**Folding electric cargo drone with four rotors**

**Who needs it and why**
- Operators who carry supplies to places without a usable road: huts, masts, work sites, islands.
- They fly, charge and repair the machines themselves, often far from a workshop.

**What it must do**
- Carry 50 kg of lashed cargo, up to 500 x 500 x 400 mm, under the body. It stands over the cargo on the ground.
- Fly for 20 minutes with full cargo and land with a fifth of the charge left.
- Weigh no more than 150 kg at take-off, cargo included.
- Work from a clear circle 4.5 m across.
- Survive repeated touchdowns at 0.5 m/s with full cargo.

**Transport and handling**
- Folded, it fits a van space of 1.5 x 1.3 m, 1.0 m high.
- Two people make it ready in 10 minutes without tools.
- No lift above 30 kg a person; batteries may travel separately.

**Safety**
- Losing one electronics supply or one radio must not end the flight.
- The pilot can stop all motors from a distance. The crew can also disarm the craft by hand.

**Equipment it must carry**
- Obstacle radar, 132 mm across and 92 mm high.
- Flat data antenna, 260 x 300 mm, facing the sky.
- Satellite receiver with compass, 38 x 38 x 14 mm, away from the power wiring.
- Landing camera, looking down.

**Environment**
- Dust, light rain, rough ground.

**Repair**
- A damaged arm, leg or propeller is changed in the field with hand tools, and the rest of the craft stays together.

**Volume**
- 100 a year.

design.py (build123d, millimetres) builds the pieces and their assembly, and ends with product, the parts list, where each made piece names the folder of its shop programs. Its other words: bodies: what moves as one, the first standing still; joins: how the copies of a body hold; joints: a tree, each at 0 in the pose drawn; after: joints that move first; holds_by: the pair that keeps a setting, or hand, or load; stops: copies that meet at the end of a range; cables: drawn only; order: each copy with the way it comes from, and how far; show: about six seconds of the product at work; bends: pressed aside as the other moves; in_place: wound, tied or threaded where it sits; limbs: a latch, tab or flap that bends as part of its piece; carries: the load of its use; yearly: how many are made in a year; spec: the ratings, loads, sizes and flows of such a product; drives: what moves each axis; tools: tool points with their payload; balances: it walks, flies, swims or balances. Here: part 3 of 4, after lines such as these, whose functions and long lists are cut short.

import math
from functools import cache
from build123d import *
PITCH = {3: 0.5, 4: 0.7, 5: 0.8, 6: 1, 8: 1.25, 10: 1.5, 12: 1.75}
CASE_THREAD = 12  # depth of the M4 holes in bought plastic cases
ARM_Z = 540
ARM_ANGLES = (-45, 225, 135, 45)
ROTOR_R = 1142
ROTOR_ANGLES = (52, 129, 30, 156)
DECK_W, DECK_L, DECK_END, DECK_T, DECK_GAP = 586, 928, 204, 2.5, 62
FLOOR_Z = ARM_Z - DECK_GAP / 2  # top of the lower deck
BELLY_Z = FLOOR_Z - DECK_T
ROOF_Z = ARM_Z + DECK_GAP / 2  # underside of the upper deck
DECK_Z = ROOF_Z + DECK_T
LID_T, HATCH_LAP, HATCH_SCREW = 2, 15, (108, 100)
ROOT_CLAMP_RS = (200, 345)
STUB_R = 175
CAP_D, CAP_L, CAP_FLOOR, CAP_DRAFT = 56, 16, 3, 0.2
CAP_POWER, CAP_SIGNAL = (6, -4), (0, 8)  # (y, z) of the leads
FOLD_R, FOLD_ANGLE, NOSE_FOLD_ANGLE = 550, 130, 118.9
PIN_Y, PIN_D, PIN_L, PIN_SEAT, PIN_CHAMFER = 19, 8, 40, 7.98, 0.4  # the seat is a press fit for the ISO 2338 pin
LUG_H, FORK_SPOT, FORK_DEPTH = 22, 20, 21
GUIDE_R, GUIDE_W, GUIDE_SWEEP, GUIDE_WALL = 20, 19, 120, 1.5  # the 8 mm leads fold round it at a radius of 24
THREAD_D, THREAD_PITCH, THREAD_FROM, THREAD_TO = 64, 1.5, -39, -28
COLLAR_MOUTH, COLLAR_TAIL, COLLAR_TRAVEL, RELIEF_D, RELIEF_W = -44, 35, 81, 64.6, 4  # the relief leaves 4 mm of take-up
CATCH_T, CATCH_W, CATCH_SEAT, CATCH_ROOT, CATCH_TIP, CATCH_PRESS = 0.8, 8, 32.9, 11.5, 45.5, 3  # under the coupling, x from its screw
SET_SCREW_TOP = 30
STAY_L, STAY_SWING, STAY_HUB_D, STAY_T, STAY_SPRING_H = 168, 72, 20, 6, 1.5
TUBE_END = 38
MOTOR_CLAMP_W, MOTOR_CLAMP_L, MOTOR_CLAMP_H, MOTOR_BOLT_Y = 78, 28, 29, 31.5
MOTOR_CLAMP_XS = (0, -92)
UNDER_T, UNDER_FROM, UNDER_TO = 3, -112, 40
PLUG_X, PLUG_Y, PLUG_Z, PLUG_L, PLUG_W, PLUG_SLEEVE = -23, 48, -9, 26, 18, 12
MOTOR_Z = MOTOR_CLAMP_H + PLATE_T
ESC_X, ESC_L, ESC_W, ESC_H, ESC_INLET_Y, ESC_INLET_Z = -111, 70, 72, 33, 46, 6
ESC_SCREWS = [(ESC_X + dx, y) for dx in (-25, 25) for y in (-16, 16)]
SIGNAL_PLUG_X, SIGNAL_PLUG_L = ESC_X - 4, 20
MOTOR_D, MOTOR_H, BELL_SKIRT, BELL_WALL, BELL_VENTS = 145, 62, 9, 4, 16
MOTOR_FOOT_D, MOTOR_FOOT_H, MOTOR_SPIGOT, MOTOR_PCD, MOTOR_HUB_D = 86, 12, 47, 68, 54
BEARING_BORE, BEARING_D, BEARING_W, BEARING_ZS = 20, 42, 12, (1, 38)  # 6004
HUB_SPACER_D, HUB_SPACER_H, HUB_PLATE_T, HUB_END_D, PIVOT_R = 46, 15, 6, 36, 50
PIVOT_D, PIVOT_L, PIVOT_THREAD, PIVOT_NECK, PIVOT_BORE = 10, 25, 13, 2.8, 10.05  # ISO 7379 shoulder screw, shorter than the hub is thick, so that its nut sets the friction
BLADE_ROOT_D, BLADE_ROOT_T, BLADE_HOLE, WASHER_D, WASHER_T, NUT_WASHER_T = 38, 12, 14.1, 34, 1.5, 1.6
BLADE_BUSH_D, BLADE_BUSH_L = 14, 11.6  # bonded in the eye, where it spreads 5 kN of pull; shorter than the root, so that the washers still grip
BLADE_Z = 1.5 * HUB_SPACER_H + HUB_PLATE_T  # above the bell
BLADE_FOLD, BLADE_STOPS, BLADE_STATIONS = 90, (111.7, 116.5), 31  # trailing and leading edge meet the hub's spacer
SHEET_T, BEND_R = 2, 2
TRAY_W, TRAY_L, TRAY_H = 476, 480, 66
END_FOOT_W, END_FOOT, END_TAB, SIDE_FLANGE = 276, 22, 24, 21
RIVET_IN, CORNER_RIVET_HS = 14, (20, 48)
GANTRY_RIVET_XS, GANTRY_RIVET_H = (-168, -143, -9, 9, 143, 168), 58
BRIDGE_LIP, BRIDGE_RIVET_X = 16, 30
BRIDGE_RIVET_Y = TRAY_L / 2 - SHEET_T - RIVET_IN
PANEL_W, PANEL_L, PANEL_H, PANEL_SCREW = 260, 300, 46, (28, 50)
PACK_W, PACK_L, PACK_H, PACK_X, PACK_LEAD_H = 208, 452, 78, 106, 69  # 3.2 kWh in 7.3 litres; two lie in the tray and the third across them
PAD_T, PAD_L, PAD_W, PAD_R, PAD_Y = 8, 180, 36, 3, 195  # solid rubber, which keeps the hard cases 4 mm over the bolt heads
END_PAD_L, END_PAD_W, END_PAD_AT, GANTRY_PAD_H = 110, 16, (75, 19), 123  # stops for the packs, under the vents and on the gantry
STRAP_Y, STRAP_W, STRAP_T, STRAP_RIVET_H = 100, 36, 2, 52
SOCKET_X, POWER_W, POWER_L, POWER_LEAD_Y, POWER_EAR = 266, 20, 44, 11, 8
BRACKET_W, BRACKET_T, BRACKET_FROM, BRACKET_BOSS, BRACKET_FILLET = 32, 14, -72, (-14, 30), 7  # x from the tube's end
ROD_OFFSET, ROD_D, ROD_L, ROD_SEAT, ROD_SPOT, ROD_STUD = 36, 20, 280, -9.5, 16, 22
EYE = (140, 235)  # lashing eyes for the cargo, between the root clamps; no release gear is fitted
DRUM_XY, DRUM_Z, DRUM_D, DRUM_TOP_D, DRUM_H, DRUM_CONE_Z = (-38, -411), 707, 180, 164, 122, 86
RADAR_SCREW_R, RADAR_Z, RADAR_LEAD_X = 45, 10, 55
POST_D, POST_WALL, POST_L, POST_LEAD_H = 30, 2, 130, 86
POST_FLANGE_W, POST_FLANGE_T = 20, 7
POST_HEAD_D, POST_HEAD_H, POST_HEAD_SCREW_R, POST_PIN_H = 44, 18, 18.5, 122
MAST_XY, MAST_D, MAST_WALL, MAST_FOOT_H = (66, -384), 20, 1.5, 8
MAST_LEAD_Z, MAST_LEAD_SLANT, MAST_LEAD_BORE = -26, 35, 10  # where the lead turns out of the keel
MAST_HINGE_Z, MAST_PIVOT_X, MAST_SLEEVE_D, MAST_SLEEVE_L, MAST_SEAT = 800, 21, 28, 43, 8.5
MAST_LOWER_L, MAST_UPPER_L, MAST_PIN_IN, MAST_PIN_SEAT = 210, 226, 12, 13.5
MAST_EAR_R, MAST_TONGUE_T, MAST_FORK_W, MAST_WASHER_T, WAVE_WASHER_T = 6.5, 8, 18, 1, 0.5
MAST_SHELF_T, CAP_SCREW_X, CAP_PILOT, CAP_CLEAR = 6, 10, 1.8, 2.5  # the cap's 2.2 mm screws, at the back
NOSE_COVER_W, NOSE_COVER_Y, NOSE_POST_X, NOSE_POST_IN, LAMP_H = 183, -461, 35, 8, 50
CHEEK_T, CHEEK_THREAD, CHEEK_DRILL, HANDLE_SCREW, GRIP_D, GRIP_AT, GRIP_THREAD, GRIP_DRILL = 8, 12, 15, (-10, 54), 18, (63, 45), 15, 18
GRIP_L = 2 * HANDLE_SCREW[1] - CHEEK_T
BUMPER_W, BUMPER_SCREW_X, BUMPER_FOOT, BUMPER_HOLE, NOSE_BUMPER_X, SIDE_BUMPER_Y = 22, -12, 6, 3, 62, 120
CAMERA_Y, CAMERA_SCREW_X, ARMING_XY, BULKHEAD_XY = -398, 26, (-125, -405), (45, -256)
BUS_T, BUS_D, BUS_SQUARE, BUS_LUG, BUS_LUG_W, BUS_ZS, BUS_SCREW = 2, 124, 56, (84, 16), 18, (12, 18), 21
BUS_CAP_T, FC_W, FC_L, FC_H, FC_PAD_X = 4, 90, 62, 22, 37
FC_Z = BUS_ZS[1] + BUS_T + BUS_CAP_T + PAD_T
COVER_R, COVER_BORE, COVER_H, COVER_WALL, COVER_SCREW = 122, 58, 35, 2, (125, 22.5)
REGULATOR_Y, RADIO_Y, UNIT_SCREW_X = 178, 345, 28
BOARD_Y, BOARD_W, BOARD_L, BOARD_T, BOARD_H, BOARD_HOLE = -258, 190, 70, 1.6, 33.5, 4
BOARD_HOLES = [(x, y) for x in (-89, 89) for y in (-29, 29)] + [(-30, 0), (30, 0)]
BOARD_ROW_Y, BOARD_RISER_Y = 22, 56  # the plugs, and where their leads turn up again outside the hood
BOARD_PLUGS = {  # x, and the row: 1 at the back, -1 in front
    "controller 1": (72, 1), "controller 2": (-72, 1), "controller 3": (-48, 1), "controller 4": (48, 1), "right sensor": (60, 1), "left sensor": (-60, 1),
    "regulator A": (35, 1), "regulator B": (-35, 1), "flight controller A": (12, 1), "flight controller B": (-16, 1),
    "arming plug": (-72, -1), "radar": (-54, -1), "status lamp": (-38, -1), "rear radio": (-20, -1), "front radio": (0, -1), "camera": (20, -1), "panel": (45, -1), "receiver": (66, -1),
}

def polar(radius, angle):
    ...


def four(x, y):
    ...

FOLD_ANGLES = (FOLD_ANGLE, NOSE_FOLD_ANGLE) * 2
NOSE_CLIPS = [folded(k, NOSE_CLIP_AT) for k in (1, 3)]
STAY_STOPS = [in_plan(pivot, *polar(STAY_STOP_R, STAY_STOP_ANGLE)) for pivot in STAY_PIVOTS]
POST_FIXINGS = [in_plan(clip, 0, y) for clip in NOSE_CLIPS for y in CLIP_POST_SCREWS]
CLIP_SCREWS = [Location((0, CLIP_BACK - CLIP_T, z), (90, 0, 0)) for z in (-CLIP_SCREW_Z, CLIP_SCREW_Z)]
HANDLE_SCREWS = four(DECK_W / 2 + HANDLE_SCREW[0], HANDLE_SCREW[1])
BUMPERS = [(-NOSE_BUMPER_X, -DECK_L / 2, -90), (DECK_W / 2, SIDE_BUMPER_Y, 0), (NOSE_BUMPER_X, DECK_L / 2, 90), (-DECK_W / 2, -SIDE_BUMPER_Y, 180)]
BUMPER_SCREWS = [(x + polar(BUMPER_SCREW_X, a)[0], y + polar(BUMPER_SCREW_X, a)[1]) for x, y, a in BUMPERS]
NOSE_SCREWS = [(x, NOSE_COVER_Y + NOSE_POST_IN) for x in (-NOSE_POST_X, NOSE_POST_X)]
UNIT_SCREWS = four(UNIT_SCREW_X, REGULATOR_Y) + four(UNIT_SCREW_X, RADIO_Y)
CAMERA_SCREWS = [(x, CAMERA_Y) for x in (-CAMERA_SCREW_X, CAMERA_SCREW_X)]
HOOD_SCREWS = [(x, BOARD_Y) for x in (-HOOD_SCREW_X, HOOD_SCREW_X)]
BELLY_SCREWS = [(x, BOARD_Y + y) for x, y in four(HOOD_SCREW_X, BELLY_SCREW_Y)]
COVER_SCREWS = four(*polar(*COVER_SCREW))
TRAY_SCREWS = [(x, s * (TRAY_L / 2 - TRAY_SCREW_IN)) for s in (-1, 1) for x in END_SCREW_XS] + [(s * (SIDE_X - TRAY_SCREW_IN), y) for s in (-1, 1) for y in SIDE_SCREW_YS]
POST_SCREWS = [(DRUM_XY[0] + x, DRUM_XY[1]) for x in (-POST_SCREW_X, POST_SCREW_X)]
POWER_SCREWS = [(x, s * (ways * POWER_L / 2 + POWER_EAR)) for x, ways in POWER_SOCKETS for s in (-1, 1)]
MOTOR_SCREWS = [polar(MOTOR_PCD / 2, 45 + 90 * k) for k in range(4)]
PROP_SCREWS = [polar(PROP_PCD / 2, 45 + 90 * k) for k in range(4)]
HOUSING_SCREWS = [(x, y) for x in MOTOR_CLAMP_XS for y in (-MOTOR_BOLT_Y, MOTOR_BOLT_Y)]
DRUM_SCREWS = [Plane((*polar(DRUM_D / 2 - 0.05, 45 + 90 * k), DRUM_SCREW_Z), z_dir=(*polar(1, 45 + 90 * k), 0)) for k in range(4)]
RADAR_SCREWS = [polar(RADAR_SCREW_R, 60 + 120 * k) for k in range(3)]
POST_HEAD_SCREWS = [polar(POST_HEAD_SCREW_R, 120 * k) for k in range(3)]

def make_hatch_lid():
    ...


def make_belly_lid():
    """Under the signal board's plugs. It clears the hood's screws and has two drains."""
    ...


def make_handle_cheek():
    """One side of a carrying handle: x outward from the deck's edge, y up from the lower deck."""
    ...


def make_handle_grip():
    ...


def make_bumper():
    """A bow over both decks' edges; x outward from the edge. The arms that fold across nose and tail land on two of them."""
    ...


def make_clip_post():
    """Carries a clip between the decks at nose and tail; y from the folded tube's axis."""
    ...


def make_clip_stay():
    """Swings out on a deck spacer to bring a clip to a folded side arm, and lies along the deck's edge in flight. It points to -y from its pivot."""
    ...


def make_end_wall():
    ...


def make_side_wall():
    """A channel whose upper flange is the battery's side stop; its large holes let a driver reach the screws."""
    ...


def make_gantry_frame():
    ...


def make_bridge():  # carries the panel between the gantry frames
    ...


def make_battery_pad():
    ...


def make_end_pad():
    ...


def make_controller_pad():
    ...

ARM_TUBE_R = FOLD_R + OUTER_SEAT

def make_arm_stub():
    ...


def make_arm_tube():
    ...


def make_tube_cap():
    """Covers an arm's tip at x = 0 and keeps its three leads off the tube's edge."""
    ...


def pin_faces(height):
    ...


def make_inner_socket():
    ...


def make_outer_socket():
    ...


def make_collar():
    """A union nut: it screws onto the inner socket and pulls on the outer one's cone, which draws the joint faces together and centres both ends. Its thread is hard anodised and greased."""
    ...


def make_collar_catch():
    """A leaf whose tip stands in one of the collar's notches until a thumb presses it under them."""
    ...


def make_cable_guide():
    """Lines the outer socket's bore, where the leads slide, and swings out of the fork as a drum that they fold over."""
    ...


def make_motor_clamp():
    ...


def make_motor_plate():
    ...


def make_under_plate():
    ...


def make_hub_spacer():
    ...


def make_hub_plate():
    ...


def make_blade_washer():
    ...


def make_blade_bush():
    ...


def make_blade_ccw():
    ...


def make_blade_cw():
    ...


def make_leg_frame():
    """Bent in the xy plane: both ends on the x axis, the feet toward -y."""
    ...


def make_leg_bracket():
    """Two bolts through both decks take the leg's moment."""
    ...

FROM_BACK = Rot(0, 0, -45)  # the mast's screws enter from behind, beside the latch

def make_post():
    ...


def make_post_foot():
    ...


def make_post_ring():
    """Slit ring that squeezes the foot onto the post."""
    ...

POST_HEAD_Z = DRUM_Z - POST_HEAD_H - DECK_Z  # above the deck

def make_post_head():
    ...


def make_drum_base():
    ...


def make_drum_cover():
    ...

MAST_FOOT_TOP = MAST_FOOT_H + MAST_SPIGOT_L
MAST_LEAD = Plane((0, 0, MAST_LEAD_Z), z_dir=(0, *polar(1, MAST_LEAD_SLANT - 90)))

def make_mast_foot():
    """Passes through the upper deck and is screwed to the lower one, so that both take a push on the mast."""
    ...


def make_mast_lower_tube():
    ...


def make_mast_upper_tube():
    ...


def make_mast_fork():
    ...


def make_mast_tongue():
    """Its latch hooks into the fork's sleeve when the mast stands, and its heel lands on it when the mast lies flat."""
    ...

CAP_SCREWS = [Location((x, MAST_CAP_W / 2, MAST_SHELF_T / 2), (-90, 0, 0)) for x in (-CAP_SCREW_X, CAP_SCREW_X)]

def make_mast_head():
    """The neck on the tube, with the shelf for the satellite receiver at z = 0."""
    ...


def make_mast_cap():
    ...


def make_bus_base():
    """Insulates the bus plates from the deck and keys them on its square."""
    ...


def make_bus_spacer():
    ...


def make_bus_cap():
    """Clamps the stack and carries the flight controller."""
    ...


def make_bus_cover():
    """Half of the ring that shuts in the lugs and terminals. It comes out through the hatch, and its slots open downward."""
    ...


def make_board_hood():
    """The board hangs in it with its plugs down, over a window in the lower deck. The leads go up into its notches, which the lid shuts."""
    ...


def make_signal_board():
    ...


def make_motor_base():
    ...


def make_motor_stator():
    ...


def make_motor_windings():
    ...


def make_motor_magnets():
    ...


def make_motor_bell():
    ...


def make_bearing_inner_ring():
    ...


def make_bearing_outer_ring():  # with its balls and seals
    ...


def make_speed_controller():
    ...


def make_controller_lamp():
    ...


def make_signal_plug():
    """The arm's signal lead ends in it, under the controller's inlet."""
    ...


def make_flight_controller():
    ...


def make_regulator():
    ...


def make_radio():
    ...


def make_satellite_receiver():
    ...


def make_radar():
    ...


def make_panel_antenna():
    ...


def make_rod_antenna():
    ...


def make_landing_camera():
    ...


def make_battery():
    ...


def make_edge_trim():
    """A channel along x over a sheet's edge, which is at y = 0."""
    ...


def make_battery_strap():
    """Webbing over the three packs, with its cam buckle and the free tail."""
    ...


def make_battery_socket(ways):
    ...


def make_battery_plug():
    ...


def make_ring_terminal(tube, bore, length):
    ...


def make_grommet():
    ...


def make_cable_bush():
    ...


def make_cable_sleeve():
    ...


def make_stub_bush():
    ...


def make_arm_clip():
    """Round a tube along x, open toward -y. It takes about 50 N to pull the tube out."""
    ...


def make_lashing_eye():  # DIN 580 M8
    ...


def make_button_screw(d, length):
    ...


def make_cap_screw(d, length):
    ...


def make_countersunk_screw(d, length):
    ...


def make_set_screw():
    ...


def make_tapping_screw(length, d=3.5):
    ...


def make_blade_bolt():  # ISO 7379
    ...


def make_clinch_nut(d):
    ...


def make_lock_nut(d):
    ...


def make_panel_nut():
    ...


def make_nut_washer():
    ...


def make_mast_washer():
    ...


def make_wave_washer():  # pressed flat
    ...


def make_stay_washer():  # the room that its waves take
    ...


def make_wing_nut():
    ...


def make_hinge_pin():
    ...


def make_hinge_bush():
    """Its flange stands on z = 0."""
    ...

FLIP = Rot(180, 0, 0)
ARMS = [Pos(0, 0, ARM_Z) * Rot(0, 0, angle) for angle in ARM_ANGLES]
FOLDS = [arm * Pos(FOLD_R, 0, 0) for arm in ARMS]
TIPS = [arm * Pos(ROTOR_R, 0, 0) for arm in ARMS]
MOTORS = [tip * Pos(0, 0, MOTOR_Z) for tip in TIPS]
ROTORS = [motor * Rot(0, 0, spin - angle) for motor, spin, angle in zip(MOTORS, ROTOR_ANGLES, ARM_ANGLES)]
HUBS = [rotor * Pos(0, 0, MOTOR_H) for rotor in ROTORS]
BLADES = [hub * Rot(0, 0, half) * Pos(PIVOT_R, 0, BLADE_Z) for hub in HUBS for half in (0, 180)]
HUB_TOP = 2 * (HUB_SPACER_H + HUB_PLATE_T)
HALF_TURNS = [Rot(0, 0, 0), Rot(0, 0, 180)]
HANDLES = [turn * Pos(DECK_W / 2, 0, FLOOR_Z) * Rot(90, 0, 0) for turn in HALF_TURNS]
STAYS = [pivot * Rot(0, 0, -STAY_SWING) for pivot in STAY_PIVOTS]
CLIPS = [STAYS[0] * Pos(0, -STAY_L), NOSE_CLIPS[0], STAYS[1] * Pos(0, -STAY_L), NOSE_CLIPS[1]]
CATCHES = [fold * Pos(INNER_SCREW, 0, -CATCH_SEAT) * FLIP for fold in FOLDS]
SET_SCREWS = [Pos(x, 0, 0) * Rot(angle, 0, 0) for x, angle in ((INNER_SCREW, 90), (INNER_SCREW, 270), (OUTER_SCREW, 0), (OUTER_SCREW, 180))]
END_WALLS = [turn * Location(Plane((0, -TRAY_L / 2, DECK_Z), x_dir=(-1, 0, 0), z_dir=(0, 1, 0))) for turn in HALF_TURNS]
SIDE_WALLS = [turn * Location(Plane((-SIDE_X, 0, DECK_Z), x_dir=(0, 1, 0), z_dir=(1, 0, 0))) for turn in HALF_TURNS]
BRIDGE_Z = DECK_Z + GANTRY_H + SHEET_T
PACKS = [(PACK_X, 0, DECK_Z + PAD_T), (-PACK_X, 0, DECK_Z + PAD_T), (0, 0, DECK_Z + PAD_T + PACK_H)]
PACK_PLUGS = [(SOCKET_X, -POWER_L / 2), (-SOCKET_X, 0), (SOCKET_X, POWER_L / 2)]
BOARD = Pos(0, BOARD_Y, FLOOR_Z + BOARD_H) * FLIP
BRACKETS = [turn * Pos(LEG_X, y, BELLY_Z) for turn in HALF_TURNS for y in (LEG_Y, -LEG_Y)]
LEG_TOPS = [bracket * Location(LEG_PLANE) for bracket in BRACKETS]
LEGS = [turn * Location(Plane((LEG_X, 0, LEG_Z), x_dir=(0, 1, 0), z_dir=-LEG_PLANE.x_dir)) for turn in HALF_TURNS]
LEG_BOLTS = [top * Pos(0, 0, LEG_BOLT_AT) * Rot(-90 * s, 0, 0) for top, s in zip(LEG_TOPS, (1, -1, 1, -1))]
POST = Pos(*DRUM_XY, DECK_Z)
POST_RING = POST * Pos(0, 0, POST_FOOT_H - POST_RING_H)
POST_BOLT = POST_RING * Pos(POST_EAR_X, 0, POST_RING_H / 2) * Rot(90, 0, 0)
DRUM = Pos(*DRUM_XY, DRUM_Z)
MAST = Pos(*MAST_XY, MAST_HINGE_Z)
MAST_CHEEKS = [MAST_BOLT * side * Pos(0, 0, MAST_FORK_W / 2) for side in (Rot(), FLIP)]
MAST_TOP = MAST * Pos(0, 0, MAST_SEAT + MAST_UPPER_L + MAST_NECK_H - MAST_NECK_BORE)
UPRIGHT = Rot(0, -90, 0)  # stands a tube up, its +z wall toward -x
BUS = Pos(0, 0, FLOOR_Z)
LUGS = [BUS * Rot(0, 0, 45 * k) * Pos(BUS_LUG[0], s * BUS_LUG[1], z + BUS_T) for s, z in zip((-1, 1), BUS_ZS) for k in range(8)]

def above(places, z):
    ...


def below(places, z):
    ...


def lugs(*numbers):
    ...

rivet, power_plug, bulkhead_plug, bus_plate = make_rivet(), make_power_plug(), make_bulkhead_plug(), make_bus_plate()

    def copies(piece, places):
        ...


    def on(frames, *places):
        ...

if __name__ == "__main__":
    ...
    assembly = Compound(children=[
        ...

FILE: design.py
        *copies(make_handle_cheek(), on(HANDLES, *[Pos(0, 0, s * HANDLE_SCREW[1] - CHEEK_T / 2) for s in (-1, 1)])),  # Handle cheek
        *copies(make_handle_grip(), on(HANDLES, Pos(*GRIP_AT, -GRIP_L / 2))),  # Handle grip
        *copies(make_button_screw(6, 20), on(HANDLES, *below([GRIP_AT], -GRIP_L / 2 - CHEEK_T), *above([GRIP_AT], GRIP_L / 2 + CHEEK_T))),  # Grip screw
        *copies(make_tapping_screw(13), below(NOSE_SCREWS, BELLY_Z)),  # Fitting screw
        *copies(make_button_screw(4, 12), below(HANDLE_SCREWS, BELLY_Z) + above(HANDLE_SCREWS, DECK_Z)),  # Handle screw, thread lock
        *copies(make_bumper(), [Pos(x, y, FLOOR_Z) * Rot(0, 0, angle) for x, y, angle in BUMPERS]),  # Bumper
        *copies(make_button_screw(4, 16), below(BUMPER_SCREWS, BELLY_Z - BUMPER_FOOT)),  # Bumper screw
        *copies(make_lock_nut(4), above(BUMPER_SCREWS, FLOOR_Z)),  # Bumper nut
        Pos(0, 0, DECK_Z) * make_hatch_lid(),  # Hatch lid-1
        Pos(0, BOARD_Y, BELLY_Z - LID_T) * make_belly_lid(),  # Belly lid-1
        *copies(make_clinch_nut(4), above(BELLY_SCREWS, FLOOR_Z) + below(four(*HATCH_SCREW), ROOF_Z)),  # Lid nut
        *copies(make_button_screw(4, 8), below(BELLY_SCREWS, BELLY_Z - LID_T) + above(four(*HATCH_SCREW), DECK_Z + LID_T)),  # Lid screw

        *copies(make_clip_post(), NOSE_CLIPS),  # Clip post
        *copies(make_tapping_screw(13), below(POST_FIXINGS, BELLY_Z) + above(POST_FIXINGS, DECK_Z)),  # Clip post screw
        *copies(make_clip_stay(), STAYS),  # Clip stay
        *copies(make_stay_washer(), on(STAYS, Pos(0, 0, DECK_GAP / 2 - STAY_SPRING_H))),  # Stay washer
        *copies(make_cap_screw(4, 10), above(STAY_STOPS, FLOOR_Z)),  # Stay stop
        *copies(make_lock_nut(4), below(STAY_STOPS, BELLY_Z)),  # Stay nut
        *copies(make_arm_clip(), CLIPS),  # Arm clip
        *copies(make_tapping_screw(13), on(CLIPS, *CLIP_SCREWS)),  # Clip screw

        *copies(make_arm_stub(), on(ARMS, Pos(STUB_R, 0, 0))),  # Arm stub
        *copies(make_stub_bush(), on(ARMS, Pos(STUB_R, 0, 0))),  # Stub bush
        *copies(make_tube_cap(), on(TIPS, Pos(TUBE_END, 0, 0))),  # Tube cap
        *copies(make_inner_socket(), FOLDS),  # Inner socket
        *copies(make_outer_socket(), FOLDS),  # Outer socket
        *copies(make_set_screw(), on(FOLDS, *[place * Pos(0, 0, SET_SCREW_TOP) for place in SET_SCREWS])),  # Socket screw
        *copies(make_hinge_pin(), on(FOLDS, Pos(0, PIN_Y, -PIN_L / 2))),  # Hinge pin
        *copies(make_hinge_bush(), on(FOLDS, *map(Location, pin_faces(LUG_H)))),  # Hinge bush
        *copies(make_cable_guide(), FOLDS),  # Cable guide
        *copies(make_collar(), FOLDS),  # Collar
        *copies(make_collar_catch(), CATCHES),  # Collar catch
        *copies(make_button_screw(4, 8), on(CATCHES, Pos(0, 0, CATCH_T))),  # Catch screw
        *copies(make_arm_tube(), on(ARMS, Pos(ARM_TUBE_R, 0, 0))),  # Arm tube

        *copies(make_motor_clamp(), on(TIPS, *[Pos(x, 0, 0) * half for half in (FLIP, Rot()) for x in MOTOR_CLAMP_XS])),  # Motor clamp
        *copies(make_motor_plate(), on(TIPS, Pos(0, 0, MOTOR_CLAMP_H))),  # Motor plate
        *copies(make_under_plate(), on(TIPS, Pos(0, 0, -MOTOR_CLAMP_H - UNDER_T))),  # Under plate
        *copies(make_button_screw(6, 70), on(TIPS, *below(HOUSING_SCREWS, -MOTOR_CLAMP_H - UNDER_T))),  # Housing screw
        *copies(make_button_screw(4, 10), on(TIPS, *below([(0, 0)], -MOTOR_CLAMP_H - UNDER_T))),  # Dowel screw
        *copies(power_plug, on(TIPS, Pos(PLUG_X, -PLUG_Y, -MOTOR_CLAMP_H))),  # Plus plug
        *copies(power_plug, on(TIPS, Pos(PLUG_X, PLUG_Y, -MOTOR_CLAMP_H))),  # Minus plug
        *copies(make_button_screw(4, 12), on(TIPS, *below([(PLUG_X, -PLUG_Y), (PLUG_X, PLUG_Y)], -MOTOR_CLAMP_H - UNDER_T))),  # Plug screw
        *copies(make_speed_controller(), MOTORS),  # Speed controller
        *copies(make_controller_lamp(), MOTORS),  # Controller lamp
        *copies(make_signal_plug(), on(MOTORS, Pos(SIGNAL_PLUG_X, -ESC_INLET_Y, ESC_INLET_Z))),  # Signal plug
        *copies(make_countersunk_screw(4, 16), on(TIPS, *below(ESC_SCREWS, MOTOR_CLAMP_H))),  # Controller screw
        *copies(make_motor_base(), MOTORS),  # Motor base
        *copies(make_motor_stator(), MOTORS),  # Motor stator
        *copies(make_motor_windings(), MOTORS),  # Motor windings
        *copies(make_bearing_outer_ring(), on(MOTORS, *[Pos(0, 0, z) for z in BEARING_ZS])),  # Bearing outer ring
        *copies(make_bearing_inner_ring(), on(ROTORS, *[Pos(0, 0, z) for z in BEARING_ZS])),  # Bearing inner ring
        *copies(make_motor_bell(), ROTORS),  # Motor bell
        *copies(make_motor_magnets(), ROTORS),  # Motor magnets
        *copies(make_countersunk_screw(6, 20), on(TIPS, *below(MOTOR_SCREWS, MOTOR_CLAMP_H))),  # Motor screw

        *copies(make_hub_spacer(), on(HUBS, Pos(), Pos(0, 0, HUB_TOP / 2))),  # Hub spacer
        *copies(make_hub_plate(), on(HUBS, Pos(0, 0, HUB_SPACER_H), Pos(0, 0, HUB_TOP - HUB_PLATE_T))),  # Hub plate
        *copies(make_button_screw(5, 50), on(HUBS, *above(PROP_SCREWS, HUB_TOP))),  # Hub screw
        *copies(make_blade_cw(), BLADES[0:2] + BLADES[4:6]),  # Blade CW
        *copies(make_blade_ccw(), BLADES[2:4] + BLADES[6:8]),  # Blade CCW
        *copies(make_blade_bush(), on(BLADES, Pos(0, 0, -BLADE_BUSH_L / 2))),  # Blade bush
        *copies(make_blade_washer(), on(BLADES, Pos(0, 0, -BLADE_ROOT_T / 2 - WASHER_T), Pos(0, 0, BLADE_ROOT_T / 2))),  # Blade washer
        *copies(make_blade_bolt(), on(BLADES, Pos(0, 0, HUB_TOP - BLADE_Z))),  # Blade bolt
        *copies(make_nut_washer(), on(BLADES, Pos(0, 0, HUB_SPACER_H - BLADE_Z) * FLIP)),  # Nut washer
        *copies(make_lock_nut(8), on(BLADES, Pos(0, 0, HUB_SPACER_H - NUT_WASHER_T - BLADE_Z) * FLIP)),  # Blade nut

        *copies(make_leg_bracket(), BRACKETS),  # Leg bracket
        *copies(make_leg_frame(), LEGS),  # Leg frame
        *copies(make_cap_screw(5, 40), on(LEG_BOLTS, Pos(0, 0, BRACKET_W / 2))),  # Leg bolt
        *copies(make_lock_nut(5), on(LEG_BOLTS, Pos(0, 0, -BRACKET_W / 2) * FLIP)),  # Leg nut
        *copies(make_rod_antenna(), on(LEG_TOPS, Pos(ROD_OFFSET, 0, ROD_SEAT))),  # Rod antenna
        *copies(make_lashing_eye(), below(four(*EYE), BELLY_Z)),  # Lashing eye
        *copies(make_lock_nut(8), above(four(*EYE), FLOOR_Z)),  # Eye nut

        *copies(make_end_wall(), END_WALLS),  # End wall
        *copies(make_side_wall(), SIDE_WALLS),  # Side wall
        *copies(make_gantry_frame(), on(END_WALLS, Pos(0, 0, SHEET_T))),  # Gantry frame
        Pos(0, 0, BRIDGE_Z) * FLIP * make_bridge(),  # Bridge-1
        *copies(rivet, on(END_WALLS, *below([(x, GANTRY_RIVET_H) for x in GANTRY_RIVET_XS], 0))),  # Gantry rivet

        *copies(rivet, on(SIDE_WALLS, *below([(s * (TRAY_L / 2 - RIVET_IN), h) for s in (-1, 1) for h in CORNER_RIVET_HS], -SHEET_T))),  # Corner rivet
        *copies(rivet, above(four(BRIDGE_RIVET_X, BRIDGE_RIVET_Y), BRIDGE_Z)),  # Bridge rivet
        *copies(make_button_screw(4, 12), above(TRAY_SCREWS, DECK_Z + SHEET_T)),  # Tray screw
        *copies(make_button_screw(4, 16), above(POWER_SCREWS, DECK_Z + 4) + above(POST_SCREWS, DECK_Z + POST_FLANGE_T)),  # Flange screw
        *copies(make_lock_nut(4), below(TRAY_SCREWS + POWER_SCREWS + POST_SCREWS, ROOF_Z)),  # Tray nut
        Pos(0, 0, BRIDGE_Z) * make_panel_antenna(),  # Panel antenna-1
        *copies(make_button_screw(4, 12), below(four(*PANEL_SCREW), BRIDGE_Z - SHEET_T)),  # Panel screw
        *copies(make_battery_pad(), above(four(PACK_X, PAD_Y), DECK_Z)),  # Battery pad
        *copies(make_end_pad(), on(END_WALLS, *above([(s * END_PAD_AT[0], END_PAD_AT[1]) for s in (-1, 1)], SHEET_T), Pos(0, GANTRY_PAD_H, 2 * SHEET_T))),  # End pad
        *copies(make_edge_trim(), on(SIDE_WALLS, Pos(0, TRAY_H - SHEET_T / 2, SIDE_FLANGE) * Rot(-90, 0, 0))),  # Edge trim
        *copies(make_battery(), map(Pos, PACKS)),  # Battery
        *copies(make_battery_strap(), on(HALF_TURNS, Pos(0, STRAP_Y, DECK_Z))),  # Battery strap
        *copies(rivet, on(SIDE_WALLS, *below([(-STRAP_Y, STRAP_RIVET_H), (STRAP_Y, STRAP_RIVET_H)], -STRAP_T))),  # Strap rivet
        Pos(-SOCKET_X, 0, DECK_Z) * make_battery_socket(1),  # Battery socket-1
        Pos(SOCKET_X, 0, DECK_Z) * make_battery_socket(2),  # Twin socket-1
        *copies(make_battery_plug(), above(PACK_PLUGS, DECK_Z + 16)),  # Battery plug

        POST * Pos(0, 0, -DECK_T) * make_grommet(),  # Grommet-1
        POST * make_post_foot(),  # Post foot-1
        POST_RING * make_post_ring(),  # Post ring-1
        POST_BOLT * Pos(0, 0, 7) * make_cap_screw(4, 20),  # Post bolt-1
        POST_BOLT * Pos(0, 0, -7) * FLIP * make_lock_nut(4),  # Post nut-1
        POST * UPRIGHT * make_post(),  # Post-1
        POST * Pos(POST_D / 2, 0, POST_LEAD_H) * Rot(0, 90, 0) * make_cable_bush(),  # Cable bush-1
        POST * Pos(0, 0, POST_HEAD_Z) * make_post_head(),  # Post head-1
        DRUM * make_drum_base(),  # Drum base-1
        DRUM * make_drum_cover(),  # Drum cover-1
        DRUM * Pos(0, 0, RADAR_Z) * make_radar(),  # Radar-1
        *copies(make_button_screw(4, 20), on([DRUM], *below(RADAR_SCREWS, 0))),  # Radar screw
        *copies(make_tapping_screw(13), on([DRUM], *above(POST_HEAD_SCREWS, 4))),  # Post head screw
        *copies(make_tapping_screw(13), on([DRUM], *map(Location, DRUM_SCREWS))),  # Drum screw
        Pos(*MAST_XY, DECK_Z) * make_mast_foot(),  # Mast foot-1
        Pos(*MAST_XY, DECK_Z) * Location(MAST_LEAD.offset(5)) * make_cable_sleeve(),  # Cable sleeve-1
        Pos(*MAST_XY, BELLY_Z) * FLIP * make_button_screw(6, 12),  # Keel screw-1
        Pos(*MAST_XY, DECK_Z + MAST_FOOT_H) * FROM_BACK * UPRIGHT * make_mast_lower_tube(),  # Mast lower tube-1
        MAST * make_mast_fork(),  # Mast fork-1
        MAST * make_mast_tongue(),  # Mast tongue-1
        *copies(make_mast_washer(), MAST_CHEEKS),  # Mast washer
        MAST_CHEEKS[0] * Pos(0, 0, MAST_WASHER_T) * make_cap_screw(4, 30),  # Mast bolt-1
        MAST_CHEEKS[1] * Pos(0, 0, MAST_WASHER_T) * make_wave_washer(),  # Wave washer-1
        MAST_CHEEKS[1] * Pos(0, 0, MAST_WASHER_T + WAVE_WASHER_T) * Rot(0, 0, 90) * make_wing_nut(),  # Wing nut-1
        MAST * Pos(0, 0, MAST_SEAT) * FROM_BACK * UPRIGHT * make_mast_upper_tube(),  # Mast upper tube-1
        MAST_TOP * make_mast_head(),  # Mast head-1
        MAST_TOP * make_mast_cap(),  # Mast cap-1
        *copies(make_tapping_screw(6.5, 2.2), on([MAST_TOP], *CAP_SCREWS)),  # Cap screw
        MAST_TOP * Pos(0, 0, MAST_SHELF_T) * make_satellite_receiver(),  # Satellite receiver-1
        POST * Pos(-POST_D / 2 - 3.5, 0, POST_PIN_H) * UPRIGHT * make_tapping_screw(9.5),  # Tube screw-1
        *copies(make_tapping_screw(9.5), [MAST * FROM_BACK * Pos(-MAST_PIN_SEAT, 0, z) * UPRIGHT for z in (-MAST_SEAT - MAST_PIN_IN, MAST_SEAT + MAST_PIN_IN, MAST_SEAT + MAST_UPPER_L - MAST_PIN_IN)]),  # Tube screw
        Pos(*BULKHEAD_XY, DECK_Z) * bulkhead_plug,  # Antenna plug-1
        Pos(*ARMING_XY, BELLY_Z) * FLIP * bulkhead_plug,  # Arming plug-1
        *copies(make_panel_nut(), below([BULKHEAD_XY], ROOF_Z) + above([ARMING_XY], FLOOR_Z)),  # Panel nut

        BUS * make_bus_base(),  # Bus base-1
        BUS * Pos(0, 0, BUS_ZS[0]) * bus_plate,  # Bus plate-1
        BUS * Pos(0, 0, BUS_ZS[0] + BUS_T) * make_bus_spacer(),  # Bus spacer-1
        BUS * Pos(0, 0, BUS_ZS[1] + BUS_T) * FLIP * bus_plate,  # Bus plate-2
        BUS * Pos(0, 0, BUS_ZS[1] + BUS_T) * make_bus_cap(),  # Bus cap-1
        *copies(make_button_screw(4, 35), above(four(BUS_SCREW, BUS_SCREW), FLOOR_Z + FC_Z - PAD_T)),  # Bus bolt
        *copies(make_lock_nut(4), below(four(BUS_SCREW, BUS_SCREW), BELLY_Z)),  # Bus nut
        *copies(make_ring_terminal(7.5, 5.5, 24), lugs(1, 3, 5, 7)),  # Arm terminal
        *copies(make_ring_terminal(10.8, 8.2, 30), lugs(0, 4)),  # Battery terminal
        *copies(make_ring_terminal(4.5, 2.4, 20), lugs(2, 6)),  # Regulator terminal
        *copies(make_button_screw(6, 10), on(LUGS, Pos(0, 0, 2))),  # Terminal screw
        *copies(make_clinch_nut(6), on(LUGS, Pos(0, 0, -BUS_T) * FLIP)),  # Terminal nut
        *copies(make_bus_cover(), on([BUS], *HALF_TURNS)),  # Bus cover
        *copies(make_tapping_screw(13), below(COVER_SCREWS + HOOD_SCREWS, BELLY_Z)),  # Cover screw
        *copies(make_controller_pad(), above([(-FC_PAD_X, 0), (FC_PAD_X, 0)], FLOOR_Z + FC_Z - PAD_T)),  # Controller pad
        BUS * Pos(0, 0, FC_Z) * make_flight_controller(),  # Flight controller-1
        *copies(make_regulator(), on(HALF_TURNS, Pos(0, -REGULATOR_Y, FLOOR_Z))),  # Regulator
        *copies(make_radio(), on(HALF_TURNS, Pos(0, -RADIO_Y, FLOOR_Z))),  # Radio
        Pos(0, CAMERA_Y, BELLY_Z) * make_landing_camera(),  # Landing camera-1
        *copies(make_button_screw(4, 8), below(UNIT_SCREWS, BELLY_Z)),  # Unit screw
        *copies(make_button_screw(4, 12), above(CAMERA_SCREWS, FLOOR_Z)),  # Camera screw
        Pos(0, BOARD_Y, FLOOR_Z) * make_board_hood(),  # Board hood-1
        BOARD * make_signal_board(),  # Signal board-1
        *copies(make_tapping_screw(9.5), on([BOARD], *above(BOARD_HOLES, BOARD_T))),  # Board screw
    ])


# ---------------------------------------------------------------- the product's description

def names(piece, first, last=None):
    return [f"{piece}-{n}" for n in range(first, (last or first) + 1)]


def share(k, *pieces):
    """The copies that belong to arm k (0 to 3); pieces are names, or (name, copies an arm)."""
    counted = [p if isinstance(p, tuple) else (p, 1) for p in pieces]
    return [name for piece, count in counted for name in names(piece, k * count + 1, (k + 1) * count)]


def spot(place, *point):
    return [round(v, 3) for v in (place * Pos(*point)).position]


def way(place, *direction):
    return [round(v, 6) for v in (place * Pos(*direction)).position - place.position]


def put(what, source=(0, 0, 1), travel=60):
    return {"put": [what] if isinstance(what, str) else what, "from": list(source), "travel": travel}


def group(name, first, *steps):
    return {"group": name, "steps": [{"put": [first] if isinstance(first, str) else first}, *steps]}


def made(folder, material, finish, **more):
    return {"folder": folder, "material": material, "finish": finish, **more}


def bought(name, finish, material, grams, threads=(), **more):
    return {"bought": name, "finish": finish, "material": material, "grams": grams, **({"threads": list(threads)} if threads else {}), **more}


def thread(d, start, end, male=False, pitch=None):
    return {"male": male, "d": d, "pitch": pitch or PITCH[d], "from": list(start), "to": list(end)}


def tapped(d, places, z0, z1):
    return [thread(d, (x, y, z0), (x, y, z1)) for x, y in places]


def run(body, place, radius, *corners):
    """A cable's points and directions along straight legs with rounded corners."""
    points = [Vector(*c) for c in corners]
    legs = [(b - a).normalized() for a, b in zip(points, points[1:])]
    through = [(points[0], legs[0])]
    for corner, before, after in zip(points[1:], legs, legs[1:]):
        lead = radius * math.tan(math.radians(before.get_angle(after)) / 2)
        through += [(corner - before * lead, before), (corner + after * lead, after)]
    through.append((points[-1], legs[-1]))
    kept = [p for p, q in zip(through, [None] + through) if q is None or (p[0] - q[0]).length > 1]
    return [[body, spot(place, *p), way(place, *t)] for p, t in kept]


def cable(d, colour, *runs):
    return {"d": d, "finish": {"red": "#c8281e plastic", "black": "black rubber"}[colour], "through": [point for part in runs for point in part]}


def coil(body, place, start, radius, pitch, phase, quarters):
    """Slack for a fold: loose turns along x inside a tube."""
    lean = 2 * math.pi * radius / pitch
    return [[body, spot(place, start + pitch * k / 4, *polar(radius, phase + 90 * k)), way(place, *Vector(1, *polar(lean, phase + 90 * k + 90)).normalized())] for k in range(quarters + 1)]


def along_arm(k, cap, phase):
    """From the stub's bush through the coupling's guide to the tube's end. Folding draws 55 to 70 mm from the 80 that the coil holds."""
    arm, body, (y, z) = ARMS[k], f"arm {k + 1}", polar(5, phase + 90)
    bore = (PIN_Y - GUIDE_R - 6.5 + y, z)
    stations = [("frame", STUB_R + 10, cap), ("frame", ROOT_CLAMP_RS[1], polar(9, phase + 45)), ("frame", FOLD_R - 30, bore), (body, FOLD_R + 25, bore), (body, ROTOR_R + TUBE_END - 20, cap)]
    *inner, outer = [[on, spot(arm, x, *yz), way(arm, 1, 0, 0)] for on, x, yz in stations]
    return [*inner, *coil(body, arm, FOLD_R + 110, 15, 140, phase + 90, 11), outer]


def lead(plug, level, *corners, d=4):
    """From a plug of the signal board down, out under the hood's edge, up to a level and on."""
    x, row = BOARD_PLUGS[plug]
    y, riser, low = BOARD_Y + row * BOARD_ROW_Y, BOARD_Y + row * BOARD_RISER_Y, FLOOR_Z + 1
    return run("frame", Pos(), 3 * d, (x, y, FLOOR_Z + BOARD_H - BOARD_T), (x, y, low), (x, riser, low), (x, riser, level), *corners)


def arm_cables(k):
    arm, tip, body, ahead = ARMS[k], TIPS[k], f"arm {k + 1}", polar(1, ARM_ANGLES[k])
    inlet, out = MOTOR_Z + ESC_INLET_Z, TUBE_END + CAP_FLOOR
    for s, z, colour in zip((-1, 1), BUS_ZS, ("red", "black")):
        cap, lug = (s * CAP_POWER[0], CAP_POWER[1]), (s * BUS_LUG[1], FLOOR_Z - ARM_Z + z + BUS_T + 4.4)
        hub = [["frame", spot(arm, x, *yz), way(arm, 1, 0, 0)] for x, yz in ((BUS_LUG[0] + 23, lug), (COVER_R + 2, lug), (STUB_R - 10, cap))]
        loop = run(body, tip, 26, (out - 2, *cap), (out + 26, *cap), (out + 26, s * 66, PLUG_Z), (22, s * PLUG_Y, PLUG_Z), (PLUG_X + PLUG_L / 2 + PLUG_SLEEVE, s * PLUG_Y, PLUG_Z))
        yield cable(8, colour, hub, along_arm(k, cap, 270 + 60 * s), loop)
        yield cable(8, colour, run(body, tip, 32, (PLUG_X - PLUG_L / 2 - PLUG_SLEEVE, s * PLUG_Y, PLUG_Z), (ESC_X + 16, s * PLUG_Y, PLUG_Z), (ESC_X + 16, s * ESC_INLET_Y, inlet)))
    plug = f"controller {k + 1}"
    x, mouth = BOARD_PLUGS[plug][0], (ahead[0] * (STUB_R - 10), ahead[1] * (STUB_R - 10), ARM_Z + CAP_SIGNAL[1])
    lane = math.copysign(60, x)
    route = (mouth[2], (x, -abs(x), mouth[2])) if k < 2 else (556, (x, -150, 556), (lane, -70, 556), (lane, 60, 556), (ahead[0] * 135, ahead[1] * 135, mouth[2]))
    end = (SIGNAL_PLUG_X, -ESC_INLET_Y)
    loop = run(body, tip, 24, (out - 2, *CAP_SIGNAL), (out + 44, *CAP_SIGNAL), (out + 44, -44, -32), (10, -62, -24), (-60, -62, -18), (*end, -14), (*end, inlet - SIGNAL_PLUG_L))
    yield cable(4, "black", lead(plug, *route, mouth), along_arm(k, CAP_SIGNAL, 90), loop)
    for y in (-8, 0, 8):
        yield cable(6.5, "black", run(body, tip, 0, (ESC_X + ESC_L / 2, y, MOTOR_Z + 4), (-MOTOR_FOOT_D / 2 + 0.5, y, MOTOR_Z + 4)))


def supply_cables(turn):
    """The leads of one battery socket and of one regulator."""
    for s, z, colour in zip((-1, 1), BUS_ZS, ("red", "black")):
        y, lug = s * BUS_LUG[1], FLOOR_Z + z + BUS_T
        yield cable(11, colour, run("frame", turn, 34, (BUS_LUG[0] + 29, y, lug + 5.6), (SOCKET_X, y, lug + 5.6), (SOCKET_X, y, DECK_Z - 5)))
        yield cable(4, colour, run("frame", turn * Rot(0, 0, -90), 0, (BUS_LUG[0] + 19, y, lug + 2.5), (REGULATOR_Y - 18, y, lug + 2.5)))


def pack_cables():
    for (x, _, z), (socket, y) in zip(PACKS, PACK_PLUGS):
        side, z = math.copysign(1, socket), z + PACK_LEAD_H
        corners = [(socket, z)] if x else [(150, z), (socket, z - 60)]
        for s in (-1, 1):
            yield cable(10, "black", run("frame", Pos(0, y + s * POWER_LEAD_Y, 0), 30, *[(u, 0, h) for u, h in ((x + side * PACK_W / 2, z), *corners, (socket, DECK_Z + 38))]))


# Supply rails
#   66.6 V, 75.6 V when full, 260 A in loaded hover, 580 A peak: three fused 18S packs on 25 mm2 leads, 35 mm2 from the sockets to the bus plates; 16 mm2 to each speed controller (65 A, 145 A peak), three 10 mm2 phase leads to its motor (90 A, 150 A peak)
#   12 V A, 0.9 A: a 5 A regulator on the bus plates, for the flight controller's first inlet and the front radio, each behind its own fuse on the signal board
#   12 V B, 3 A: a second one, for the flight controller's second inlet, rear radio, radar, panel antenna and camera, each behind its own fuse
#   5 V, 0.2 A: made from A and again from B on the signal board, and joined through diodes; a self-resetting fuse each for satellite receiver, status lamp and the current sensors in the battery sockets
#   Enable, 12 V, 20 mA: from A or B through diodes and the arming plug to the four speed controllers, each behind a resistor; pulling the plug stops all motors, and so does the pilot's stop switch when both radios give it, or one while the other is silent
#   Each speed controller has its own PWM and telemetry line to the flight controller, and each other unit its own serial line; the camera has two Ethernet pairs to the panel
#   The motors have no brakes or encoders; each radio has two rod antennas
#   The leads between the decks are tied in bundles
def signal_cables():
    for s, plug in ((1, "right sensor"), (-1, "left sensor")):
        yield cable(4, "black", lead(plug, 563, (s * 60, -110, 563), (s * 140, -20, 556), (s * 200, 0, 550), (s * SOCKET_X, 0, 550), (s * SOCKET_X, 0, DECK_Z - 5)))
    for plug in ("flight controller A", "flight controller B"):
        yield cable(5, "black", lead(plug, 551, (BOARD_PLUGS[plug][0], -FC_L / 2, 551), d=5))
    yield cable(4, "red", lead("regulator A", 555, (26, -REGULATOR_Y, 555), (26, -REGULATOR_Y, FLOOR_Z + 24)))
    yield cable(4, "red", lead("regulator B", 563, (-35, -100, 563), (-52, -50, 563), (-52, 60, 563), (-26, REGULATOR_Y, 556), (-26, REGULATOR_Y, FLOOR_Z + 24)))
    yield cable(4, "black", lead("front radio", 548, (0, -RADIO_Y, 548), (0, -RADIO_Y, FLOOR_Z + 20)))
    yield cable(4, "black", lead("rear radio", 561, (-20, -200, 561), (0, -100, 561), (52, -50, 563), (52, 60, 563), (0, 250, 550), (0, RADIO_Y, 550), (0, RADIO_Y, FLOOR_Z + 20)))
    yield cable(4, "black", lead("camera", 545, (0, CAMERA_Y, 545), (0, CAMERA_Y, BELLY_Z + 6)))
    yield cable(4, "black", lead("status lamp", 559, (0, -420, 559), (0, NOSE_COVER_Y + 11, FLOOR_Z + LAMP_H)))
    yield cable(4, "red", lead("arming plug", 545, (*ARMING_XY, 545), (*ARMING_XY, BELLY_Z + 11)))
    yield cable(4, "black", lead("panel", 550.4, (*BULKHEAD_XY, 550.4), (*BULKHEAD_XY, DECK_Z - 11)))
    yield cable(5, "black", run("frame", Pos(), 18, (*BULKHEAD_XY, DECK_Z + 45), (*BULKHEAD_XY, 670), (85, -262, 748), (85, -128, 748), (85, -100, BRIDGE_Z + 10)))
    drum_lead = (DRUM_XY[0] + RADAR_LEAD_X, DRUM_XY[1])
    yield cable(4, "black", lead("radar", 549, (*DRUM_XY, 549), (*DRUM_XY, DECK_Z + POST_LEAD_H), (*drum_lead, DECK_Z + POST_LEAD_H), (*drum_lead, DRUM_Z + RADAR_Z)))
    foot = Pos(*MAST_XY, DECK_Z)
    keel = lead("receiver", 545, spot(foot * Location(MAST_LEAD), 0, 0, 34), spot(foot, 0, 0, MAST_LEAD_Z), spot(foot, 0, 0, MAST_FOOT_TOP - 12))
    hinge = [["frame", spot(MAST, 0, 0, -10), [0, 0, 1]], *run("mast", Pos(), 0, spot(MAST, 0, 0, 20), spot(MAST_TOP, 0, 0, MAST_SHELF_T))]
    yield cable(4, "black", keel, coil("frame", foot * UPRIGHT, MAST_FOOT_TOP + 19, 5.5, 42, 0, 12), hinge)
    for (x, y), top in zip([(1, 1), (1, -1), (-1, -1), (-1, 1)], LEG_TOPS):
        stud, over = spot(top, ROD_OFFSET, 0, ROD_SEAT - ROD_STUD), spot(top, ROD_OFFSET, 0, ROD_SEAT - ROD_STUD - 18)
        yield cable(3, "black", run("frame", Pos(), 12, stud, over, (x * 130, y * RADIO_Y, 533), (x * 70, y * RADIO_Y, 519), (x * 42, y * RADIO_Y, 519)))


def parked(k):
    """The joints' values that go before folding arm k: blades side by side, trailing along the tube, the collar off and a side arm's clip swung out."""
    trail = 4 if k % 2 == 0 else 12
    return {
        f"rotor {k + 1}": (ARM_ANGLES[k] + 90 + trail - ROTOR_ANGLES[k]) % 360,
        f"blade {2 * k + 1}": BLADE_FOLD, f"blade {2 * k + 2}": -BLADE_FOLD,
        f"catch {k + 1}": CATCH_PRESS, f"collar {k + 1}": 360 * COLLAR_TRAVEL / THREAD_PITCH,
        **({} if k % 2 else {f"stay {k // 2 + 1}": STAY_SWING}),
    }


def blade_range(k):
    return [-BLADE_STOPS[1 - k % 2], BLADE_STOPS[k % 2]]


def arm_joints(k):
    n, z = k + 1, [0, 0, 1]
    # Open, the collar locks the fold; folded, the arm lies in its clip
    yield {"name": f"fold {n}", "type": "hinge", "on": "frame", "moves": f"arm {n}", "at": spot(FOLDS[k], 0, PIN_Y, 0), "axis": z, "range": [0, FOLD_ANGLES[k]], "after": parked(k),
           "holds_by": share(k, "Arm clip", "Arm tube")}
    # It screws onto the inner socket; after seven turns it is off that thread, and slides back along the arm that carries it
    yield {"name": f"collar {n}", "type": "screw", "on": f"arm {n}", "moves": f"collar {n}", "at": spot(FOLDS[k], 0, 0, 0), "axis": way(FOLDS[k], 1, 0, 0), "pitch": THREAD_PITCH,
           "range": [0, parked(k)[f"collar {n}"]], "after": {f"catch {n}": CATCH_PRESS}, "comes_out": True, "holds_by": share(k, "Collar catch", "Collar")}
    yield {"name": f"rotor {n}", "type": "hinge", "on": f"arm {n}", "moves": f"rotor {n}", "at": spot(MOTORS[k], 0, 0, 0), "axis": z}
    for b in (2 * k + 1, 2 * k + 2):
        yield {"name": f"blade {b}", "type": "hinge", "on": f"rotor {n}", "moves": f"blade {b}", "at": spot(BLADES[b - 1], 0, 0, 0), "axis": z, "range": blade_range(k),
               "holds_by": [f"Blade washer-{2 * b}", BLADE_NAMES[b - 1]]}


def arm_steps(k):
    n, out, back = k + 1, way(ARMS[k], 1, 0, 0), way(ARMS[k], -1, 0, 0)
    screws, clamps, bushes = share(k, ("Socket screw", 4)), share(k, ("Motor clamp", 4)), share(k, ("Hinge bush", 2))
    set_screws = [put(name, way(FOLDS[k] * place, 0, 0, 1)) for name, place in zip(screws, SET_SCREWS)]
    return [
        group(f"stub {n}", f"Inner socket-{n}", put(f"Arm stub-{n}", back, 90), *set_screws[:2], put(f"Stub bush-{n}", back, 20)),
        group(f"drive {n}", f"Motor plate-{n}", put(share(k, *MOTOR_FIXED, *MOTOR_TURNING)), put(share(k, ("Motor screw", 4)), BELOW),
              put(share(k, "Speed controller", "Controller lamp", "Signal plug")), put(share(k, ("Controller screw", 4)), BELOW)),
        group(f"plugs {n}", f"Under plate-{n}", put(share(k, "Plus plug", "Minus plug")), put(share(k, ("Plug screw", 2)), BELOW)),
        group(f"whole arm {n}", f"Outer socket-{n}", put(bushes[0], BELOW), put(bushes[1]), put(f"Cable guide-{n}", back, 40), put(f"Arm tube-{n}", out, 80), *set_screws[2:],
              put(f"@stub {n}", back, 40), put(f"Hinge pin-{n}"),
              put(f"Collar-{n}", out, 700), put(f"Collar catch-{n}", BELOW, 10), put(f"Catch screw-{n}", BELOW, 20),
              put(f"Tube cap-{n}", out, 20), put(clamps[:2], BELOW), put(clamps[2:]), put(f"@plugs {n}", BELOW), put(f"Dowel screw-{n}", BELOW),
              put(f"@drive {n}"), put(share(k, ("Housing screw", 4)), BELOW, 90)),
        put(f"@whole arm {n}", travel=100),
    ]


def propeller_steps(k):
    spacers, plates, washers = share(k, ("Hub spacer", 2)), share(k, ("Hub plate", 2)), share(k, ("Blade washer", 4))
    pair = (2 * k, 2 * k + 1)
    return [
        *[group(f"blade {b + 1}", BLADE_NAMES[b], put(f"Blade bush-{b + 1}", BELOW, 20)) for b in pair],
        group(f"propeller {k + 1}", plates[0], put(washers[::2]), *[put(f"@blade {b + 1}") for b in pair], put(washers[1::2]), put(spacers[1]), put(plates[1]),
              put(share(k, ("Blade bolt", 2))), put(share(k, ("Nut washer", 2)), BELOW), put(share(k, ("Blade nut", 2)), BELOW)),
        put(spacers[0]), put(f"@propeller {k + 1}"), put(share(k, ("Hub screw", 4))),
    ]


def handle_steps(side):
    pairs = zip(share(side, ("Handle cheek", 2)), share(side, ("Grip screw", 2)), (way(HANDLES[side], 0, 0, s) for s in (-1, 1)))
    return [group(f"handle {side + 1}", f"Handle grip-{side + 1}", *[put(name, source, 30) for cheek, screw, source in pairs for name in (cheek, screw)]), put(f"@handle {side + 1}")]


def bus_pole(pole):
    return [group(f"pole {pole + 1}", f"Bus plate-{pole + 1}", put(share(pole, ("Terminal nut", 8)), BELOW)), put(f"@pole {pole + 1}")]


def clip_steps(k):
    carrier, source = f"Clip {'post' if k % 2 else 'stay'}-{k // 2 + 1}", way(CLIPS[k], 0, -1, 0)
    return [group(f"clip {k + 1}", carrier, put(f"Arm clip-{k + 1}", source), put(share(k, ("Clip screw", 2)), source)), put(f"@clip {k + 1}", travel=80)]


def leg_steps(side):
    """The brackets go onto the frame's ends one by one, and then under the deck together."""
    steps = []
    for n in (2 * side + 1, 2 * side + 2):
        top, bolt = LEG_TOPS[n - 1], LEG_BOLTS[n - 1]
        steps += [put(f"Leg bracket-{n}", way(top, 0, 0, -1)), put(f"Leg bolt-{n}", way(bolt, 0, 0, 1)), put(f"Leg nut-{n}", way(bolt, 0, 0, -1), 12)]
    return [group(f"leg {side + 1}", f"Leg frame-{side + 1}", *steps), put(f"@leg {side + 1}", BELOW), put(share(side, ("Rod antenna", 2)), way(top, 0, 0, 1))]


BELOW, LEFT, RIGHT, FRONT, BACK = (0, 0, -1), (-1, 0, 0), (1, 0, 0), (0, -1, 0), (0, 1, 0)
BLADE_NAMES = [f"Blade {hand}-{n}" for pair in ((1, 2), (3, 4)) for hand in ("CW", "CCW") for n in pair]
MOTOR_FIXED = ("Motor base", "Motor stator", "Motor windings", ("Bearing outer ring", 2))
MOTOR_TURNING = ("Motor bell", "Motor magnets", ("Bearing inner ring", 2))
MOTOR = "brushless outrunner motor 13028, 48 KV, 18S, 6 kW, 11 kW peak, on two sealed 6004 bearings"
CONTROLLER = "potted field-oriented speed controller 18S, 120 A, 200 A peak, PWM, telemetry and enable on a sealed plug, with position lamp"
CONNECTOR = "anti-spark battery connector 100 V 200 A, with a fuse and a current sensor for each pack"
BLADE = "carbon folding propeller blade for 56 inch, {}, 12 mm root, sold in balanced pairs, rated 3,000 rpm"
ALU, SHEET_ALU, HARD_ALU, BRASS, SPRING_STEEL = "aluminium 6061-T6", "aluminium 5052-H32", "aluminium 7075-T6", "brass C360", "stainless spring steel 301"
BARE, BLACK, YELLOW, BLUE, PRINTED = "aluminium", "black anodised", "#d9950f paint", "#1f3d6e anodised", "black plastic"
M12_STUD = [thread(12, (0, 0, 0), (0, 0, -11), male=True)]
# Machine screws that have no lock nut or wave washer are set with threadlocker
HARDWARE = {
    "Cross screw": "ISO7380 M5x12", "Crown screw": "ISO7380 M5x8", "Spacer bolt": "ISO4762 M5x75", "Spacer screw": "ISO7380 M5x16", "Clamp bolt": "ISO4017 M6x75", "Clamp nut": "ISO7040 M6",
    "Fitting screw": "TAPPING 3.5x13", "Bumper screw": "ISO7380 M4x16", "Bumper nut": "ISO10511 M4", "Socket screw": "ISO4026 M5x8", "Hinge pin": "ISO2338 8x40", "Catch screw": "ISO7380 M4x8",
    "Terminal screw": "ISO7380 M6x10", "Terminal nut": "CLINCH M6", "Eye nut": "ISO7040 M8", "Leg bolt": "ISO4762 M5x40", "Leg nut": "ISO7040 M5",
    "Tray screw": "ISO7380 M4x12", "Tray nut": "ISO10511 M4", "Panel screw": "ISO7380 M4x12", "Post bolt": "ISO4762 M4x20", "Post nut": "ISO10511 M4", "Radar screw": "ISO7380 M4x20",
    "Post head screw": "TAPPING 3.5x13", "Panel nut": "ISO4035 M12", "Bus bolt": "ISO7380 M4x35", "Bus nut": "ISO10511 M4", "Unit screw": "ISO7380 M4x8", "Board screw": "TAPPING 3.5x9.5",
    "Flange screw": "ISO7380 M4x16", "Camera screw": "ISO7380 M4x12", "Keel screw": "ISO7380 M6x12", "Lid nut": "CLINCH M4", "Lid screw": "ISO7380 M4x8", "Cover screw": "TAPPING 3.5x13",
    "Clip post screw": "TAPPING 3.5x13", "Stay stop": "ISO4762 M4x10", "Stay nut": "ISO10511 M4", "Handle screw, thread lock": "ISO7380 M4x12",
}
BLACK_HARDWARE = {
    "Housing screw": "ISO7380 M6x70", "Dowel screw": "ISO7380 M4x10", "Plug screw": "ISO7380 M4x12", "Controller screw": "ISO10642 M4x16", "Motor screw": "ISO10642 M6x20",
    "Hub screw": "ISO7380 M5x50", "Nut washer": "ISO7089 M8", "Blade nut": "ISO7040 M8", "Grip screw": "ISO7380 M6x20", "Drum screw": "TAPPING 3.5x13", "Tube screw": "TAPPING 3.5x9.5",
    "Mast bolt": "ISO4762 M4x30", "Wave washer": "DIN137 M4", "Wing nut": "DIN315 M4", "Cap screw": "TAPPING 2.2x6.5", "Clip screw": "TAPPING 3.5x13",
}

product = {
    "name": "Heavy-lift folding cargo quadcopter",
    "yearly": 100,
    "pieces": {
        **{name: made(name.lower().replace(" ", "_"), material, finish) for material, finish, pieces in [
            (ALU, BARE, ["Lower deck", "Upper deck", "Deck spacer", "Arm stub", "Arm tube", "Leg frame", "Mast foot", "Mast lower tube", "Mast upper tube"]),
            (SHEET_ALU, BARE, ["End wall", "Side wall", "Gantry frame", "Bridge"]),
            (ALU, BLUE, ["Root clamp", "Leg pillar"]),
            (ALU, YELLOW, ["Outer socket"]),
            (ALU, BLACK, ["Motor clamp", "Motor plate", "Under plate", "Leg bracket", "Post", "Handle cheek", "Handle grip"]),
            (HARD_ALU, BLACK, ["Hub spacer", "Hub plate"]),
            ("acetal (POM)", PRINTED, ["Blade washer"]),
            ("ABS V0", PRINTED, ["Bus spacer", "Bus cap", "Hatch lid", "Belly lid"]),
            (BRASS, "brass", ["Blade bush"]),
            ("copper", "tin", ["Bus plate"]),
            ("foam", "black foam", ["End pad", "Controller pad"]),
            ("rubber EPDM", "black rubber", ["Battery pad"]),
            ("FR4", "green plastic", ["Signal board"]),
            ("PA12", PRINTED, ["Nose cover", "Post foot", "Drum base", "Mast fork", "Mast tongue", "Mast head", "Mast cap", "Bus base", "Bus cover", "Board hood", "Cable guide", "Clip post", "Clip stay"]),
            ("ASA", PRINTED, ["Tube cap", "Drum cover"]),
            ("PA12", "white plastic", ["Bumper"]),
            ("PA12", "#9fb3cc plastic", ["Post ring"]),
            ("PA12", "#3a3a22 plastic", ["Post head"]),
        ] for name in pieces},
        "Inner socket": made("inner_socket", ALU, YELLOW, threads=[thread(THREAD_D, (THREAD_TO, 0, 0), (THREAD_FROM, 0, 0), True, THREAD_PITCH)]),
        "Collar": made("collar", ALU, YELLOW, threads=[thread(THREAD_D, (THREAD_FROM, 0, 0), (THREAD_TO, 0, 0), False, THREAD_PITCH)]),
        "Collar catch": made("collar_catch", SPRING_STEEL, "stainless steel", flexible=True),
        "Blade CW": bought(BLADE.format("clockwise"), PRINTED, "carbon fibre epoxy on a foam core", 220),
        "Blade CCW": bought(BLADE.format("anticlockwise"), PRINTED, "carbon fibre epoxy on a foam core", 220),
        "Blade bolt": bought("shoulder screw ISO7379 10 x 25, M8, class 12.9", "blackened steel", "alloy steel 12.9", 29,
                             [thread(8, (0, 0, -PIVOT_L - PIVOT_NECK), (0, 0, -PIVOT_L - PIVOT_THREAD), male=True)]),
        "Arm clip": bought("coated spring steel clip for 50 mm tube, 0.8 x 32", "black paint", "spring steel", 32, flexible=True),
        "Stay washer": bought("light wave spring washer 10.5 x 19 x 0.25, free height 2.5, 40 N at 1.5", "stainless steel", "stainless spring steel", 0.4),
        "Motor base": bought(MOTOR, BLACK, "aluminium", 250, tapped(6, MOTOR_SCREWS, 0, MOTOR_FOOT_H)),
        "Motor stator": bought(MOTOR, "dark grey steel", "electrical steel", 1080),
        "Motor windings": bought(MOTOR, "copper", "copper", 490),
        "Motor bell": bought(MOTOR, BLACK, "aluminium and steel", 720, tapped(5, PROP_SCREWS, MOTOR_H, MOTOR_H - 10)),
        "Motor magnets": bought(MOTOR, "nickel", "neodymium magnet", 250),
        "Bearing outer ring": bought(MOTOR, "steel", "bearing steel", 48),
        "Bearing inner ring": bought(MOTOR, "steel", "bearing steel", 21),
        "Speed controller": bought(CONTROLLER, BLACK, "aluminium", 380, tapped(4, ESC_SCREWS, 0, 9)),
        "Controller lamp": bought(CONTROLLER, "white plastic", "PC", 3),
        "Signal plug": bought(CONTROLLER, PRINTED, "PA6", 4),
        "Plus plug": bought("keyed single-pole power connector 150 A, orange", "#e8501a plastic", "PA6", 28, tapped(4, [(0, 0)], 0, CASE_THREAD)),
        "Minus plug": bought("keyed single-pole power connector 150 A, black", PRINTED, "PA6", 28, tapped(4, [(0, 0)], 0, CASE_THREAD)),
        "Battery": bought("lithium battery pack 18S 66.6 V 48 Ah in a hard case with handles, protection board and thermistor", "#1c2540 plastic", "lithium pouch cells", 13300),

        "Battery strap": bought("webbing strap 36 mm with cam buckle and eyelets", "black fabric", "fabric", 70),
        "Edge trim": bought("edge trim for 2 mm sheet, 5 x 5", "black rubber", "rubber EPDM", 9),
        "Battery socket": bought(CONNECTOR, PRINTED, "PA6", 70),
        "Twin socket": bought(CONNECTOR, PRINTED, "PA6", 130),
        "Battery plug": bought(CONNECTOR, PRINTED, "PA6", 45),
